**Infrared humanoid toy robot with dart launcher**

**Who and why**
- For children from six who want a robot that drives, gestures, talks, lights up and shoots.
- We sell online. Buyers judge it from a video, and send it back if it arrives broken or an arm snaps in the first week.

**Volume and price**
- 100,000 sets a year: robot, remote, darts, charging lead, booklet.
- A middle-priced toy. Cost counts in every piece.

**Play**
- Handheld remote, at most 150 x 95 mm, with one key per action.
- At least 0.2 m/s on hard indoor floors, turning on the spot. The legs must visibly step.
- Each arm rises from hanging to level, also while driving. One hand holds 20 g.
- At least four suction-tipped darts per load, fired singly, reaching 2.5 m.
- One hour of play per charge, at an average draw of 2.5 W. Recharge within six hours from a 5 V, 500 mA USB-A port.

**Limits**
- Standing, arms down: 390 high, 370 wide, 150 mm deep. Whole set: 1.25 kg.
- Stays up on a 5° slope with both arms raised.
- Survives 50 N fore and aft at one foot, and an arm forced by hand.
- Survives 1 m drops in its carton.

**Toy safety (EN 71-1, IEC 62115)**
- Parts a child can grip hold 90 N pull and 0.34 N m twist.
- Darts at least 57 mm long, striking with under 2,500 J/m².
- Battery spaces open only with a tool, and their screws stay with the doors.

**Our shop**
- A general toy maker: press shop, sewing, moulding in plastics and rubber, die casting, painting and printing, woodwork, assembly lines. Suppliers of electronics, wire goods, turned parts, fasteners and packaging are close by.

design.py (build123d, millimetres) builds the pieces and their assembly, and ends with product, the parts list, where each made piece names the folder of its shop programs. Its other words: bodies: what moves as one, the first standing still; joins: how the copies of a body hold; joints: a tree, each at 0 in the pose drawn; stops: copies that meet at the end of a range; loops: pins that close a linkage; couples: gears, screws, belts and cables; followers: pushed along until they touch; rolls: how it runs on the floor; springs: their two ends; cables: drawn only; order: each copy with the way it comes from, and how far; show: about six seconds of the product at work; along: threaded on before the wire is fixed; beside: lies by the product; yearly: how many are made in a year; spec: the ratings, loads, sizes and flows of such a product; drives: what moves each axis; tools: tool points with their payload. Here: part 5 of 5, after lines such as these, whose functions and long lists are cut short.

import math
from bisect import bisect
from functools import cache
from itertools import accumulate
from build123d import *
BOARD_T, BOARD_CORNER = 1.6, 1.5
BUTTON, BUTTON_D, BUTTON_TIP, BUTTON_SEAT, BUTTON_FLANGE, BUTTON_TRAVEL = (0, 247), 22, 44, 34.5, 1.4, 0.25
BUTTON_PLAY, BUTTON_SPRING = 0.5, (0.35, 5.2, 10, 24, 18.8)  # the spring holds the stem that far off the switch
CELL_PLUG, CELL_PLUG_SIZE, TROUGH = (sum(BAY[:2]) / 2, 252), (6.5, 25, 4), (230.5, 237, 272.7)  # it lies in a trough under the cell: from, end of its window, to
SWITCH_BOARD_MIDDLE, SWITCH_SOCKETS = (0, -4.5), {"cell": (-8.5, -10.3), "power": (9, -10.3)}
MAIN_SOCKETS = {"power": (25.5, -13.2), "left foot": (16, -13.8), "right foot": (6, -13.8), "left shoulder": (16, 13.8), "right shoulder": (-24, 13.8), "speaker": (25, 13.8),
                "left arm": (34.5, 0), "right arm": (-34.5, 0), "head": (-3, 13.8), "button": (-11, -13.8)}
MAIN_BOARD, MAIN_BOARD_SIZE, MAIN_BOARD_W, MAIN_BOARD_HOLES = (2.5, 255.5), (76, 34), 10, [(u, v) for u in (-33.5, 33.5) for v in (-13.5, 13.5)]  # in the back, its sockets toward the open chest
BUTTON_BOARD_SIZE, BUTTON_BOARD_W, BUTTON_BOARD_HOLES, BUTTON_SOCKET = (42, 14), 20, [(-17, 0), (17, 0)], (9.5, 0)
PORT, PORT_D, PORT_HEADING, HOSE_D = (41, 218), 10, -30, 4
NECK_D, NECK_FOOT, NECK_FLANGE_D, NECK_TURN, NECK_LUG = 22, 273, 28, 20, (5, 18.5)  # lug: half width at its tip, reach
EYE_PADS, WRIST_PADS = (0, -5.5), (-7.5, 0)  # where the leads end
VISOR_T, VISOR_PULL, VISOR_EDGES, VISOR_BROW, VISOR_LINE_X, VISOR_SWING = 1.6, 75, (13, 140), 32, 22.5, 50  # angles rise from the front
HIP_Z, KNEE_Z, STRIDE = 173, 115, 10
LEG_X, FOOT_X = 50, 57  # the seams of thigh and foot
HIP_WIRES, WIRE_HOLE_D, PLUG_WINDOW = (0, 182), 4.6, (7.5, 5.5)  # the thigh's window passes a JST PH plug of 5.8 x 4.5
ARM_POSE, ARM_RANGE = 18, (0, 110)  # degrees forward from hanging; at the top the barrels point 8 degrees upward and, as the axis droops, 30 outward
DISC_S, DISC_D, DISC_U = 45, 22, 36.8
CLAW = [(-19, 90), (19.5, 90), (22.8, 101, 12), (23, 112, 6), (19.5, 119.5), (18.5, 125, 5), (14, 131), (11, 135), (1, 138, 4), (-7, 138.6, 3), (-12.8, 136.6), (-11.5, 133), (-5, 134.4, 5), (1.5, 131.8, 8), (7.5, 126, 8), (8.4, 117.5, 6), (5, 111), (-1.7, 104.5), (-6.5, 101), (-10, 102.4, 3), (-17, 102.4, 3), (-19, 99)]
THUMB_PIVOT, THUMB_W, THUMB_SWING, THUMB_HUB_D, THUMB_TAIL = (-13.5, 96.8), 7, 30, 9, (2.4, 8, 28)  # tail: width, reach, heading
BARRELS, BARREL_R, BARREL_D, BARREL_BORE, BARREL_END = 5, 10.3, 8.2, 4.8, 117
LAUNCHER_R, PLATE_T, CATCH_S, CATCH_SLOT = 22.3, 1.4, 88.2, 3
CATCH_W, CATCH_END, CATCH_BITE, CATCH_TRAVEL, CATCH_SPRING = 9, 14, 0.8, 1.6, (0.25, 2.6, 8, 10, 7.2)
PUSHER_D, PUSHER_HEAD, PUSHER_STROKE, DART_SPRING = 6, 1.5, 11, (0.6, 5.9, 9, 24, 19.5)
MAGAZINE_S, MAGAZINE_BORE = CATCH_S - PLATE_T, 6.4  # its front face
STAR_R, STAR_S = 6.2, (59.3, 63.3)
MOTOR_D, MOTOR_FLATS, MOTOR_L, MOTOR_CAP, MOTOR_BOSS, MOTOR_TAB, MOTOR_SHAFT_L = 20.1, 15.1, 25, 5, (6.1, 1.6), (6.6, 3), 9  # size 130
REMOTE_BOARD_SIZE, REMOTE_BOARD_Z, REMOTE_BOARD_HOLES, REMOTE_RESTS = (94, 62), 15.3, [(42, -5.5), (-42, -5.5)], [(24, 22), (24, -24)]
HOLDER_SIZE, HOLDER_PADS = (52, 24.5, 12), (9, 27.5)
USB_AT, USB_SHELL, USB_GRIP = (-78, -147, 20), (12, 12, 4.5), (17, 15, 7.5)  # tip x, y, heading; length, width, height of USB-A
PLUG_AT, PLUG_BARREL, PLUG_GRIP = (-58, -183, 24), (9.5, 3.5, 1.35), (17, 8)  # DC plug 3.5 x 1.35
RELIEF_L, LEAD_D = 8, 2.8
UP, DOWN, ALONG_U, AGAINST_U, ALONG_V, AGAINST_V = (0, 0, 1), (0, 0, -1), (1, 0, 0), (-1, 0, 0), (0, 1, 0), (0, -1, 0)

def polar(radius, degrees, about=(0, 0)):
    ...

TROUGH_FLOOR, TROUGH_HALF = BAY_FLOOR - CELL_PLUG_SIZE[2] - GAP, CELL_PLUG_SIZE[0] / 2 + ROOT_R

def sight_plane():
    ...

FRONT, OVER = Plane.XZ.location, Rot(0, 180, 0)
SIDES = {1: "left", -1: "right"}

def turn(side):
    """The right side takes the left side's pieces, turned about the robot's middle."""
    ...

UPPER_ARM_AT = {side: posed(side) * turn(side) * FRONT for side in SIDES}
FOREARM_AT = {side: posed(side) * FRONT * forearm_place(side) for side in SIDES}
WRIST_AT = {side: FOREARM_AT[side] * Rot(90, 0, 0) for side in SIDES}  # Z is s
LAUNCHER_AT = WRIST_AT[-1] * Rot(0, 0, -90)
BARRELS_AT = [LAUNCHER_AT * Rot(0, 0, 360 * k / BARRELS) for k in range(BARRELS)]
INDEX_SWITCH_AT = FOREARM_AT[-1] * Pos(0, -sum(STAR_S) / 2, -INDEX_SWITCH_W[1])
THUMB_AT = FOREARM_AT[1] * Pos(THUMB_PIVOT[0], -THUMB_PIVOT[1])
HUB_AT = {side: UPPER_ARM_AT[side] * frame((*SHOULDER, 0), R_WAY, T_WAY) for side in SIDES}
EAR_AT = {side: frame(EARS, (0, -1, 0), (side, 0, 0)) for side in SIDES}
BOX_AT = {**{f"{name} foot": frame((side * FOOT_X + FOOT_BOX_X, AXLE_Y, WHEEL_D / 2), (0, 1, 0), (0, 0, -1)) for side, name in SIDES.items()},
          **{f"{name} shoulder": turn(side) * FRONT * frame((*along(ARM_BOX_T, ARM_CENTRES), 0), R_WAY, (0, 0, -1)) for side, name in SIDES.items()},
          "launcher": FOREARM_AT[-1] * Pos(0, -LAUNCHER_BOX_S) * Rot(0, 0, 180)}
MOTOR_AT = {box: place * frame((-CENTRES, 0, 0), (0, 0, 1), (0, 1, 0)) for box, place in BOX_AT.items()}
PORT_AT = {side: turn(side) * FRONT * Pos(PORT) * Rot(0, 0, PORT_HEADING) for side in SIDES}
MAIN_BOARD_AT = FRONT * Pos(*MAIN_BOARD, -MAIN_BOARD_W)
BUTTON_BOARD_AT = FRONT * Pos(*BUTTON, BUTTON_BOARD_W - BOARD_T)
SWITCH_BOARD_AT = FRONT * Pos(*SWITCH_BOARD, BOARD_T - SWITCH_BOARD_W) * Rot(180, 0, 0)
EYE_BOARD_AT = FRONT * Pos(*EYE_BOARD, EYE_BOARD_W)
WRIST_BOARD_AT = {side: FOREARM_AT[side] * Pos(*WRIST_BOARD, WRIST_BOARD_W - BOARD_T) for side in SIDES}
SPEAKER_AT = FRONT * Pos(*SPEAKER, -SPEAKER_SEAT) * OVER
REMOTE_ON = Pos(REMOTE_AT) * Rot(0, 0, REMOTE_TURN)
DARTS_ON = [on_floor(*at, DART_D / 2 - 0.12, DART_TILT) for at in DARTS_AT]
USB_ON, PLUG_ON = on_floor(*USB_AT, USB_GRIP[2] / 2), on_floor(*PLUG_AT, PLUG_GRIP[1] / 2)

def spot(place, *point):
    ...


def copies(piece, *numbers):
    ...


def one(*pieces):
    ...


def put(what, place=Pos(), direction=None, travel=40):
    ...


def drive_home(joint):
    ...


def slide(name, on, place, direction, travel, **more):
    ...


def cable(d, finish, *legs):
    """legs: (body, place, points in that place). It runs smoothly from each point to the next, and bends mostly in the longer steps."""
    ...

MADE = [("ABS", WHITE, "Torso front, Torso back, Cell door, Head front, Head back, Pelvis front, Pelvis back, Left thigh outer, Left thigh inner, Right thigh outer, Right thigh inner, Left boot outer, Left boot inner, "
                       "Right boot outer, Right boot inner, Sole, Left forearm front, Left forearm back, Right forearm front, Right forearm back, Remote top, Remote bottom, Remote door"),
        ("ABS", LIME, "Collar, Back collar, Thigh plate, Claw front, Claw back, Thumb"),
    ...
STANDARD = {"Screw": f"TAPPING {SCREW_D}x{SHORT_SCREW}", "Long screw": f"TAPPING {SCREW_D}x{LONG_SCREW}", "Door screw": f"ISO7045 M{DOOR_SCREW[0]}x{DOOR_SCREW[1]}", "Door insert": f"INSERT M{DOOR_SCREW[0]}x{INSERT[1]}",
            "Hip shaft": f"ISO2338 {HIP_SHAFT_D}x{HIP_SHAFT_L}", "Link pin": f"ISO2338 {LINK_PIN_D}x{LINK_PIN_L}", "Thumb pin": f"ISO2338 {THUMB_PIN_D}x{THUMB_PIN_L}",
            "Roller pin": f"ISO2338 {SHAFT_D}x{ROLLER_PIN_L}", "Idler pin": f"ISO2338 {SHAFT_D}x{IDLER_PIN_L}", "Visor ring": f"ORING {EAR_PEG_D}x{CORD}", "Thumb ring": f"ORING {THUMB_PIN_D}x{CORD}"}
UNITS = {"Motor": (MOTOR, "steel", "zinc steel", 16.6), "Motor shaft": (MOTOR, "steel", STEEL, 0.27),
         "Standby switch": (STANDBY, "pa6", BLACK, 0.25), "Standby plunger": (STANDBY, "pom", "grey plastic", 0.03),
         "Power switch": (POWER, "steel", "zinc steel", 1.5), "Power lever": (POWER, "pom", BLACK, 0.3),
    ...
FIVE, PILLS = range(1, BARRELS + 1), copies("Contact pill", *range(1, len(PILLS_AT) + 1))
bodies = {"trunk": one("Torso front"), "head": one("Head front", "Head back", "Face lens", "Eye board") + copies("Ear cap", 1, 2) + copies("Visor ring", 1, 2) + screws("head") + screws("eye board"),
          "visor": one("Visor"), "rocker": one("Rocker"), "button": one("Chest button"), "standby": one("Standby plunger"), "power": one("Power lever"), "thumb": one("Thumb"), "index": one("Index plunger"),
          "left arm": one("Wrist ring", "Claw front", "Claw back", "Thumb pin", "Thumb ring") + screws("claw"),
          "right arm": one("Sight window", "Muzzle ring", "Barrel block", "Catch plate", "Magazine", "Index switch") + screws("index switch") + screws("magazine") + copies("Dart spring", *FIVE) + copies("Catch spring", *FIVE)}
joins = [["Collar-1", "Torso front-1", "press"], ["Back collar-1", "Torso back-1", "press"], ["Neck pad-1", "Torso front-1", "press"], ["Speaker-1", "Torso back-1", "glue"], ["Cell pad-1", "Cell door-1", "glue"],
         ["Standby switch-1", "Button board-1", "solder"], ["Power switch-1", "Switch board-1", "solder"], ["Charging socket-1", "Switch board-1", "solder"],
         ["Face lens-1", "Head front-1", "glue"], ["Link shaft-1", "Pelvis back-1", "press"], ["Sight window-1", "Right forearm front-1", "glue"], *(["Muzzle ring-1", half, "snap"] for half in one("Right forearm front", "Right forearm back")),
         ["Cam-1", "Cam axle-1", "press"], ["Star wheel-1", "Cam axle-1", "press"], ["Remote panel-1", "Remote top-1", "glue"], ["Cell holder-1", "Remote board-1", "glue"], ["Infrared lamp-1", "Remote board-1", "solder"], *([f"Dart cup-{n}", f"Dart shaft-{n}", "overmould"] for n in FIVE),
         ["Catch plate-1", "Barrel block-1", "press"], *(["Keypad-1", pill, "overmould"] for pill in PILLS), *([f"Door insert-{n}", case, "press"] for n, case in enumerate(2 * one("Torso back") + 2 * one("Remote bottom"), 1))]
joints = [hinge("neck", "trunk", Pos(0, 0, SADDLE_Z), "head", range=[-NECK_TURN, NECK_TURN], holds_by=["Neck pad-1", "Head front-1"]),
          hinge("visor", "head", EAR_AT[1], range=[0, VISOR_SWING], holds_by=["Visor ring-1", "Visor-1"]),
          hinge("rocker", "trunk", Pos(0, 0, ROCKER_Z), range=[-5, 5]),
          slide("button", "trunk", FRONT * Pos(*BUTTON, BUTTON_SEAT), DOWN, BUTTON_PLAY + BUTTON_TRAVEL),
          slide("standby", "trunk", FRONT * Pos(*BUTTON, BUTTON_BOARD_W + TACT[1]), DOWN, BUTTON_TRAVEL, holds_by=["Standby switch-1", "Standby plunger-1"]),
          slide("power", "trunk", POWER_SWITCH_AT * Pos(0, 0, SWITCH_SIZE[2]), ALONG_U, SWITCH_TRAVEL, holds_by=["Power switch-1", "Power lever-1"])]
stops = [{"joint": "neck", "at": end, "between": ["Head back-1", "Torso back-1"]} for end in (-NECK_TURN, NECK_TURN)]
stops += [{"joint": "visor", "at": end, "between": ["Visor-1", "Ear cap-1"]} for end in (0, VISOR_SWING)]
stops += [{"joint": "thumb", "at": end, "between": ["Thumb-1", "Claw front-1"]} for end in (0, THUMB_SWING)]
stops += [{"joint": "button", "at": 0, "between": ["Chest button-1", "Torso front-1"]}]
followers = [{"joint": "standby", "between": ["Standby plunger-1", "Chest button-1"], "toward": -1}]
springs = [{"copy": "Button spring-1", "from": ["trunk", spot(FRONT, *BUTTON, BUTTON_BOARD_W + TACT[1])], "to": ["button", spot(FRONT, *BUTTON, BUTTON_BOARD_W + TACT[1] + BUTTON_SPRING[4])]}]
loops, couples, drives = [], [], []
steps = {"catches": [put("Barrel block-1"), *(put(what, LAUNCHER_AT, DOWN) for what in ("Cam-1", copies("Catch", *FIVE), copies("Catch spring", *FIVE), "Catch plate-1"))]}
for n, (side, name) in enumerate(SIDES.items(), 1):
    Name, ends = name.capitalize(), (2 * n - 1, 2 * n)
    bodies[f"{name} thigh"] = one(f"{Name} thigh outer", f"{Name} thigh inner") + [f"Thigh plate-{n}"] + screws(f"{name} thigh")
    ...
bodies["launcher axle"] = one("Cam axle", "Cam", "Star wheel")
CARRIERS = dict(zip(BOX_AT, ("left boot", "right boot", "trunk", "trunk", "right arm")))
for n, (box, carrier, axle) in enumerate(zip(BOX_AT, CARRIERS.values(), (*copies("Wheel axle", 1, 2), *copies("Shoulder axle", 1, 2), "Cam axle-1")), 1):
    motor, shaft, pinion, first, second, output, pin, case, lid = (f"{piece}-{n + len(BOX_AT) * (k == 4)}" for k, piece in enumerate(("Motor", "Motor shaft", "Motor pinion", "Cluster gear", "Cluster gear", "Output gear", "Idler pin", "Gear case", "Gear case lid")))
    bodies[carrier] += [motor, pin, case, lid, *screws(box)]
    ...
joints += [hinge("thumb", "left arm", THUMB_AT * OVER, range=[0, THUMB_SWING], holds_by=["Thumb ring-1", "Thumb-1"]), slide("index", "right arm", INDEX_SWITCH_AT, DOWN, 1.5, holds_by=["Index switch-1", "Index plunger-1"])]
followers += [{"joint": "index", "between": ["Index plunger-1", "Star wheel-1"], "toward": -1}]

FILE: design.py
# The darts lie beside the robot, so the pushers stand let go. A loaded dart holds its pusher back, and the catch holds the dart by its neck
for n, place in enumerate(BARRELS_AT, 1):
    pusher, catch = place * Pos(BARREL_R, 0, MAGAZINE_S - PUSHER_HEAD), place * Pos(CATCH_END, 0, CATCH_S + CATCH_SLOT / 2)
    bodies |= {f"pusher {n}": [f"Pusher-{n}"], f"catch {n}": [f"Catch-{n}"]}
    joints += [slide(f"pusher {n}", "right arm", pusher, DOWN, PUSHER_STROKE), slide(f"catch {n}", "right arm", catch, ALONG_U, CATCH_TRAVEL)]
    stops += [{"joint": f"pusher {n}", "at": at, "between": [f"Pusher-{n}", stop]} for at, stop in ((0, "Catch plate-1"), (PUSHER_STROKE, "Magazine-1"))]
    followers += [{"joint": f"catch {n}", "between": [f"Catch-{n}", "Cam-1"], "toward": -1}]
    springs += [{"copy": f"Dart spring-{n}", "from": ["right arm", spot(pusher, 0, 0, -DART_SPRING[4])], "to": [f"pusher {n}", spot(pusher, 0, 0, 0)]},
                {"copy": f"Catch spring-{n}", "from": ["right arm", spot(catch, CATCH_SPRING[4], 0, 0)], "to": [f"catch {n}", spot(catch, 0, 0, 0)]}]

steps["launcher"] += [put(what, LAUNCHER_AT, UP, 50) for what in ("Star wheel-1", "Magazine-1", copies("Dart spring", *FIVE), copies("Pusher", *FIVE), "@catches")] + [drive_home("magazine")]
steps["claw"] = [put("Claw back-1"), *(put(what, THUMB_AT, UP) for what in one("Thumb pin", "Thumb ring", "Thumb", "Claw front")), drive_home("claw"), put("Wrist ring-1", WRIST_AT[1], DOWN)]
for n, (side, name) in enumerate(SIDES.items(), 1):
    Name, out, arm, ends = name.capitalize(), (side, 0, 0), FOREARM_AT[side], (2 * n - 1, 2 * n)
    steps[f"{name} foot"] += [step for k, end in zip(ends, (ALONG_U, AGAINST_U)) for step in (put(f"Wheel-{k}", Pos(), end), put(f"Tyre-{k}", Pos(), end))] + [put(f"Sole-{n}", Pos(), DOWN), drive_home(f"{name} foot")]
    steps[f"{name} foot"] += [put(copies("Roller", *ends), Pos(), UP), put(f"Roller pin-{n}", Pos(), out, 70)]
    steps[f"{name} leg"] = [put(f"{Name} boot inner-1"), *(put(what, Pos(), out, 80) for what in (f"@{name} foot", f"{Name} thigh inner-1", f"Link pin-{n}", f"Leg link-{n}", f"{Name} thigh outer-1")), drive_home(f"{name} thigh"),
                            put(f"{Name} boot outer-1", Pos(), out, 70), drive_home(f"{name} boot")]
    steps[f"{name} upper arm"] = [put(f"Shoulder hub-{n}"), *(put(f"{piece}-{n}", HUB_AT[side], UP) for piece in ("Shoulder gear", "Clutch spring", "Clutch washer")), drive_home(f"{name} clutch"),
                                  put(f"Upper arm post half-{n}", UPPER_ARM_AT[side], UP), put(f"Upper arm well half-{n}", UPPER_ARM_AT[side], DOWN), drive_home(f"{name} upper arm")]
    steps[f"{name} forearm front"] = [put(f"{Name} forearm front-1"), put(f"Wrist board-{n}", arm, DOWN), drive_home(f"{name} wrist board")]
    inside = [put("@claw", arm, UP, 60)] if side > 0 else [put(one("Index switch", "Index plunger"), arm, UP), drive_home("index switch"), put("@launcher", arm, UP, 60), drive_home("launcher")]
    trim = [] if side > 0 else [put("Muzzle ring-1", LAUNCHER_AT, UP), put("Sight window-1", arm * sight_plane().location, UP)]
    steps[f"{name} shoulder"] += [put(f"Shoulder pinion-{n}", BOX_AT[f"{name} shoulder"], ALONG_V)]
    steps[f"{name} arm"] = [put(f"{Name} forearm back-1"), *inside, put(f"Hose stop-{n + 2}", arm, UP), put(f"@{name} upper arm", arm, UP, 60), put(f"@{name} forearm front", arm, UP, 60), drive_home(f"{name} forearm"), *trim, put(f"@{name} shoulder", HUB_AT[side], UP)]
steps["head"] = [put("Head back-1"), put("Eye board-1", FRONT, UP), drive_home("eye board"), put("Face lens-1", FRONT, UP), put("Head front-1", FRONT, UP, 60), drive_home("head"), put("Visor-1", Rot(90 - VISOR_PULL, 0, 0), UP, 60),
                 *(put(f"{piece}-{n}", EAR_AT[side], UP) for n, side in enumerate(SIDES, 1) for piece in ("Visor ring", "Ear cap"))]
steps["switches"] = [put("Switch board-1"), put(one("Power switch", "Power lever"), SWITCH_BOARD_AT, UP), put("Charging socket-1", SWITCH_BOARD_AT, UP)]
steps["standby"] = [put("Button board-1"), put(one("Standby switch", "Standby plunger"), FRONT, UP)]
steps["chest"] = [put("Torso front-1"), put("Collar-1", FRONT, UP), put("Neck pad-1", FRONT, DOWN), put("Chest button-1", FRONT, DOWN), put("Button spring-1", FRONT, DOWN), put("@standby", FRONT, DOWN), drive_home("button board")]
steps["back"] = [put("Torso back-1"), put("Back collar-1", FRONT, DOWN), put("Speaker-1", FRONT, UP), put("@switches", FRONT, UP), drive_home("switch board"),
                 put(copies("Door insert", 1, 2), FRONT, DOWN), put("Main board-1", FRONT, UP), drive_home("main board")]
steps["door"] = [put("Cell door-1"), put("Cell pad-1", FRONT, UP), put(copies("Door screw", 1, 2), FRONT, DOWN), put(copies("Screw retainer", 1, 2), FRONT, UP)]
steps["remote door"] = [put("Remote door-1"), put(copies("Door screw", 3, 4), Pos(), DOWN), put(copies("Screw retainer", 3, 4), Pos(), UP)]
steps["remote bottom"] = [put("Remote bottom-1"), put(copies("Door insert", 3, 4), Pos(), DOWN)]
steps["keypad"] = [put(PILLS), put("Keypad-1", Pos(), UP)]
steps["remote"] = [put("Remote board-1"), put(one("Cell holder", "Infrared lamp"), Pos(), DOWN), put("@remote bottom", Pos(), DOWN), drive_home("remote board"),
                   *(put(what, Pos(), UP) for what in ("@keypad", "Remote top-1", "Remote panel-1")), drive_home("remote"), put("@remote door", Pos(), DOWN)]
steps |= {f"dart {n}": [put(f"Dart shaft-{n}"), put(f"Dart cup-{n}", place, UP)] for n, place in enumerate(DARTS_ON, 1)}
order = [{"group": name, "steps": group} for name, group in steps.items()]
# The robot is built on its back. Legs, arms and head go into the open back halves, their leads are laid in and plugged, and the front halves close last.
order += [put("Pelvis back-1"), put("Link shaft-1", Pos(), ALONG_U, 110), put("Rocker-1", FRONT, UP), put("Hip shaft-1", FRONT, UP),
          *(put(what, turn(side), ALONG_U, 80) for n, (side, name) in enumerate(SIDES.items(), 1) for what in (f"@{name} leg", f"Hip cap-{n}", f"Thigh plate-{n}")),
          put("Waist half-2", FRONT, UP, 70), put("@back", FRONT, DOWN, 70), *(step for name in SIDES.values() for step in (put(f"@{name} arm", FRONT, UP, 90), drive_home(f"{name} shoulder"))), put("@head", FRONT, UP, 80),
          *(put(what, FRONT, UP, 70) for what in (copies("Hose stop", 1, 2), "Waist half-1", copies("Centring spring", 1, 2), "Pelvis front-1")), drive_home("pelvis"), put("@chest", FRONT, UP, 70), drive_home("torso"),
          put("Cell plug-1", FRONT, DOWN), put("Cell-1", FRONT, DOWN), put("@door", FRONT, DOWN),
          *(put(what, Pos(), UP) for what in ("@remote", *(f"@dart {n}" for n in FIVE), one("USB shell", "USB grip"), one("Plug barrel", "Plug grip"), "Manual-1"))]

# Supply: one rail of 3.7 V from the cell, 3 A at most, through the power switch and a resettable fuse; the socket brings 5 V, 0.25 A to the charger.
# Plugs on the leads are not drawn, but for the cell's
# The power switch is the stop: it cuts the rail and with it every drive.
# Foot motors: bridge U2, 0.43 A each. Shoulder motors: bridge U3, 0.51 A each. Launcher motor: bridge U4, 0.61 A. Speaker: amplifier U7, 0.25 A. With the lamps that is 2.8 A, all stalled.
# Each has a pair of leads from its socket on the main board; the socket's name and its lead's colour are printed beside it. A stalled motor takes 1 W at most.
# The controller ramps the feet over 0.4 s (0.8 m/s2; the toes lift at 1.3). It runs the launcher at 45% and brakes it as the index switch opens, 12 degrees short of the rest point.
# Standby switch and chest lamp: three leads, with a loop that lets the chest lie beside the back.
# The cell's plug lies under it, behind the door. Each hose has a stop clamped on each end, which lies captive in the shells.
# Eye lamps and infrared receiver: four leads through the neck. Wrist lamps, launcher motor and index switch: leads through the hoses.
# Remote: 3 V, 0.1 A from its own two cells, which the set doesn't hold.
WORLD, HOSE = Pos(), "black rubber"
CORES = [f"{colour} plastic" for colour in ("red", "black", "yellow", "green", "orange", "blue")]  # in the order of a plug's pins
PAIRS = {"left foot": "yellow", "right foot": "green", "left shoulder": "orange", "right shoulder": "blue", "speaker": "white", "left arm": "red"}  # the first core tells like plugs apart
WIRE_D, THIN_WIRE_D, SUPPLY_WIRE_D = 1.1, 0.9, 1.5
PLUG_PITCH, SUPPLY_PITCH, LAMP_PITCH, SPEAKER_PITCH, PAD_PITCH = 2, 2.5, 1.5, 1.25, 3.6  # JST PH, XH and ZH, Molex PicoBlade, solder pads


def pair(name, pin):
    return f"{PAIRS[name]} plastic" if pin == 0 else CORES[pin]


def socket(name, aside):
    """The first stretch of a lead, out of its socket on the main board."""
    u, v = MAIN_SOCKETS[name]
    return ("trunk", MAIN_BOARD_AT * Pos(u, v) * Pos((aside, 0) if v else (0, aside)), (0, 0, BOARD_T), (0, 0, BOARD_T + 7))


def switch_socket(name, aside):
    return ("trunk", SWITCH_BOARD_AT * Pos(SWITCH_SOCKETS[name]), (aside, 0, -5), (aside, 0, 0))


def terminal(box, pole, *approach):
    return (CARRIERS[box], MOTOR_AT[box], *approach, (pole * MOTOR_TAB[0], 0, 0.5 - MOTOR_L - MOTOR_TAB[1]))


def sided(side, aside, *points):
    return (WORLD, *((side * x, y + aside, z) for x, y, z in points))


def hose(side, aside=(0, 0)):
    """From the waist to the forearm's outer disc."""
    arm, shift, (near, far) = f"{SIDES[side]} arm", Pos(0, *aside), HOSES[side]
    legs = [("trunk", PORT_AT[side], (-3, 0, 0), (4, 0, 0), (5.5, 0, 0)), ("trunk", *sided(side, 0, *near)), (arm, *sided(side, 0, *far)), (arm, FOREARM_AT[side], *((side * (DISC_U + out), -DISC_S, 0) for out in (2, 0, -5)))]
    return [(body, shift * place, *points) for body, place, *points in legs]


def arm_wire(side, pin, count, *inside):
    aside = (pin - (count - 1) / 2) * (LAMP_PITCH if side > 0 else PLUG_PITCH)
    return cable(THIN_WIRE_D, CORES[pin], socket(f"{SIDES[side]} arm", aside), ("trunk", *sided(side, aside / 3, (33, -6, 245))), ("trunk", PORT_AT[side], (-14, 3, aside / 3)), *hose(side, polar(0.95, 360 * pin / count)), *inside)


HOSES = {1: ([(58, 7, 203), (72, 18, 183)], [(133, 19, 154), (152, 8, 165), (163, -2, 180), (163, -7, 194)]), -1: ([(54, 9, 202), (63, 22, 179), (78, 26, 155)], [(122, 17, 134), (145, 6, 154), (160, -3, 177), (162, -7, 193)])}
SERVICE_LOOP = [(-15, -6, 237), (-29, -10, 242), (-33, -12, 256), (-21, -12, 267), (0, -11, 267), (22, -10, 266), (33, -9, 255), (28, -8, 241), (16, -6, 241)]
cables = [cable(HOSE_D, HOSE, *hose(side)) for side in SIDES]
for pin, colour in enumerate(CORES[:4]):
    aside = (pin - 1.5) * PLUG_PITCH
    cables += [cable(THIN_WIRE_D, colour, socket("head", aside), ("trunk", WORLD, (aside / 2, -2.5, 274)), ("head", WORLD, (aside / 2, 0, 290)), ("head", EYE_BOARD_AT * Pos(EYE_PADS), (aside, -5, -12), (aside, 0, -6), (aside, 0, 0)))]
for pin, colour in enumerate(CORES[1:4]):
    aside = (pin - 1) * PLUG_PITCH
    cables += [cable(THIN_WIRE_D, colour, socket("button", aside), ("trunk", *sided(1, aside / 2, *SERVICE_LOOP)), ("trunk", BUTTON_BOARD_AT * Pos(BUTTON_SOCKET), (0, aside, -7), (0, aside, 0)))]
for pin, colour in enumerate(CORES[:2]):
    pole, half = 1 - 2 * pin, pin - 0.5
    plug, supply, pad = half * PLUG_PITCH, half * SUPPLY_PITCH, half * PAD_PITCH
    in_trough, end = FRONT * Pos(CELL_PLUG[0] + supply, CELL_PLUG[1], -TROUGH_FLOOR - CELL_PLUG_SIZE[2] / 2), CELL_PLUG_SIZE[1] / 2
    cables += [cable(SUPPLY_WIRE_D, colour, ("trunk", in_trough, (0, end + 7, -2.2), (0, end + 4, -0.5), (0, end, 0))),
               cable(SUPPLY_WIRE_D, colour, ("trunk", in_trough, (0, -end, 0), (0, -end - 3, 0.9), (0, -end - 6.5, 6), (3, -end - 6.5, 13), (12, -end - 2 - supply, 15.5 + supply / 2), (23 - supply / 2, -end + 1.5, 12.5)), switch_socket("cell", supply)),
               cable(SUPPLY_WIRE_D, colour, socket("power", supply), ("trunk", Pos(supply, 0), (28, -3, 240.5), (27.7, -4.8, 236.1), (27.4, -3, 231.7), (27, 1.4, 229.9), (26, 9, 231), (24.8, 17, 238)), switch_socket("power", supply)),
               cable(THIN_WIRE_D, pair("speaker", pin), socket("speaker", half * SPEAKER_PITCH), ("trunk", Pos(plug, 0), (27.3, -2, 270.7), (26.8, -3.3, 274), (26, -2, 277.3), (25, 1.4, 278.6), (22.5, 10, 277)), ("trunk", SPEAKER_AT, (-pad, 12, -14), (-pad, 11, -3.5))),
               cable(WIRE_D, colour, ("trunk", REMOTE_ON * Pos(HOLDER_PADS[0] + pad, 0, REMOTE_BOARD_Z), (0, HOLDER_SIZE[1] / 2, -8), (0, HOLDER_PADS[1] - 5, -6.5), (0, HOLDER_PADS[1], -0.3))),
               arm_wire(-1, pin, 6, ("right arm", FOREARM_AT[-1], (-27, 3 - DISC_S, 6 * pole), (-17, -28, 14.5 * pole), (-2, -19, 12.5 * pole), (7, -15, 9 * pole)), terminal("launcher", pole)),
               arm_wire(-1, pin + 2, 6, ("right arm", FOREARM_AT[-1], (-27, -DISC_S - 6 - pole, -6), (-21, -59 - pole, -12), (-11, -sum(STAR_S) / 2 - pole, -14)), ("right arm", INDEX_SWITCH_AT, (-3.5, -pole, 2)))]
    for side, name in SIDES.items():
        arm, count = f"{name} arm", 4 - 2 * side
        cables += [cable(WIRE_D, pair(f"{name} shoulder", pin), socket(f"{name} shoulder", plug), ("trunk", *sided(side, 2 * pole * side, (26.5, -3.5, 273.5))), ("trunk", *sided(side, pole * side * MOTOR_TAB[0], (31.5, 0, 281.5))), terminal(f"{name} shoulder", pole)),
                   cable(WIRE_D, pair(f"{name} foot", pin), socket(f"{name} foot", plug), ("trunk", WORLD, (MAIN_BOARD[0] + MAIN_SOCKETS[f"{name} foot"][0] + plug, -3, 235)), ("trunk", *sided(side, 0.6 * pole, (9, -1, 218), (10, 0, 197), (18, 0, 188.5), (29, *HIP_WIRES))),
                         (f"{name} thigh", *sided(side, 0.6 * pole, (37, *HIP_WIRES), (45, -8, 176), (48, -11, 150), (49, -10, 122))), (f"{name} boot", *sided(side, 0.6 * pole, (50, -9, 100))),
                         (f"{name} boot", Pos(side * FOOT_X, 0.6 * pole, 0), (-18, -6, 55)), terminal(f"{name} foot", pole, (-18, 1.2 + 1.2 * pole, -28), *([(-2, 2.6, -28.2)] if pole > 0 else []))),
                   arm_wire(side, count - 2 + pin, count, (arm, FOREARM_AT[side], (side * 27, half - 49, 6), (side * 15 - 5, half - 61, 13)), (arm, WRIST_BOARD_AT[side] * Pos(WRIST_PADS), (0, pad, -0.3)))]
LEAD = [(-34, -129, 4.5), (-20, -121, 4), (-4, -114, 2), (10, -120, 1.5), (12, -135, 1.5), (0, -147, 1.5), (-16, -142, 1.5), (-34, -126, 1.5), (-55, -122, 1.5), (-76, -121, 1.5), (-84, -127, 1.5), (-76, -131, 1.5), (-56, -126, 1.5),
        (-35, -122, 4.3), (-18, -115, 4.5), (2, -104, 2), (18, -112, 1.5), (20, -132, 1.5), (8, -143, 4.4), (-10, -138, 4.4), (-33, -122, 7.2), (-50, -116, 4.4), (-68, -110, 1.5), (-80, -116, 2), (-78, -125, 4.4),
        (-58, -124, 4.4), (-34, -126, 7.4), (-17, -131, 7.2), (-10, -146, 5), (-14, -160, 3)]
cables += [cable(LEAD_D, HOSE, ("trunk", USB_ON, (0, 0, USB_SHELL[0] + USB_GRIP[0] + RELIEF_L)), ("trunk", WORLD, *LEAD), ("trunk", PLUG_ON, *((0, 0, PLUG_BARREL[0] + PLUG_GRIP[0] + RELIEF_L + past) for past in (3, 0))))]

product = {
    "name": "Infrared humanoid toy robot with dart launcher",
    "yearly": 100000,
    "pieces": {**{name: {"folder": name.lower().replace(" ", "_"), "material": material, "finish": finish} for material, finish, names in MADE for name in names.split(", ")},
               **{name: {"bought": code} for name, code in STANDARD.items()},
               **{name: dict(zip(("bought", "material", "finish", "grams", "threads"), unit)) for name, unit in UNITS.items()}},
    "bodies": bodies, "joins": joins, "joints": joints, "stops": stops, "loops": loops, "couples": couples, "followers": followers, "springs": springs, "drives": drives, "cables": cables, "order": order,
    "rolls": {"along": [0, -1, 0], "wheels": [*([f"{name} foot axle", f"Tyre-{2 * n - 1}", f"Tyre-{2 * n}"] for n, name in enumerate(SIDES.values(), 1)), *([f"roller {k}", f"Roller-{k}"] for k in range(1, 5))]},
    "tools": [{"on": "Claw front-1", "at": spot(FOREARM_AT[1], 0, -CLAW[9][1] + 4, 0), "payload_kg": 0.02}, {"on": "Barrel block-1", "at": spot(LAUNCHER_AT, BARREL_R, 0, BARREL_END), "payload_kg": 0.007}],
    "beside": [*copies("Dart shaft", *FIVE), *copies("Dart cup", *FIVE), *one("Remote bottom", "USB shell", "USB grip", "Plug barrel", "Plug grip", "Manual")],
    "show": [{"move": {"button": BUTTON_PLAY + BUTTON_TRAVEL}, "seconds": 0.2}, {"light": True, "move": {"button": 0, "visor": VISOR_SWING}, "seconds": 0.6},
             {"move": {"roll": -70, "left hip": -STRIDE, "left shoulder": -ARM_POSE, "right shoulder": 25, "neck": 10}, "seconds": 0.8},
             {"move": {"roll": -140, "left hip": STRIDE, "left shoulder": 45, "right shoulder": -ARM_POSE, "neck": -10, "thumb": THUMB_SWING}, "seconds": 1},
             {"move": {"roll": 0, "left hip": 0, "left shoulder": 0, "right shoulder": ARM_RANGE[1] - ARM_POSE, "neck": -NECK_TURN, "thumb": 0}, "seconds": 1},
             {"move": {"launcher axle": 360}, "seconds": 1.5, "steady": True},
             {"move": {"right shoulder": 0, "neck": 0, "visor": 0}, "seconds": 0.9}],
    "spec": {"grams": 1000, "volts": 3.7, "watts": 2.5, "run_hours": 1},
}
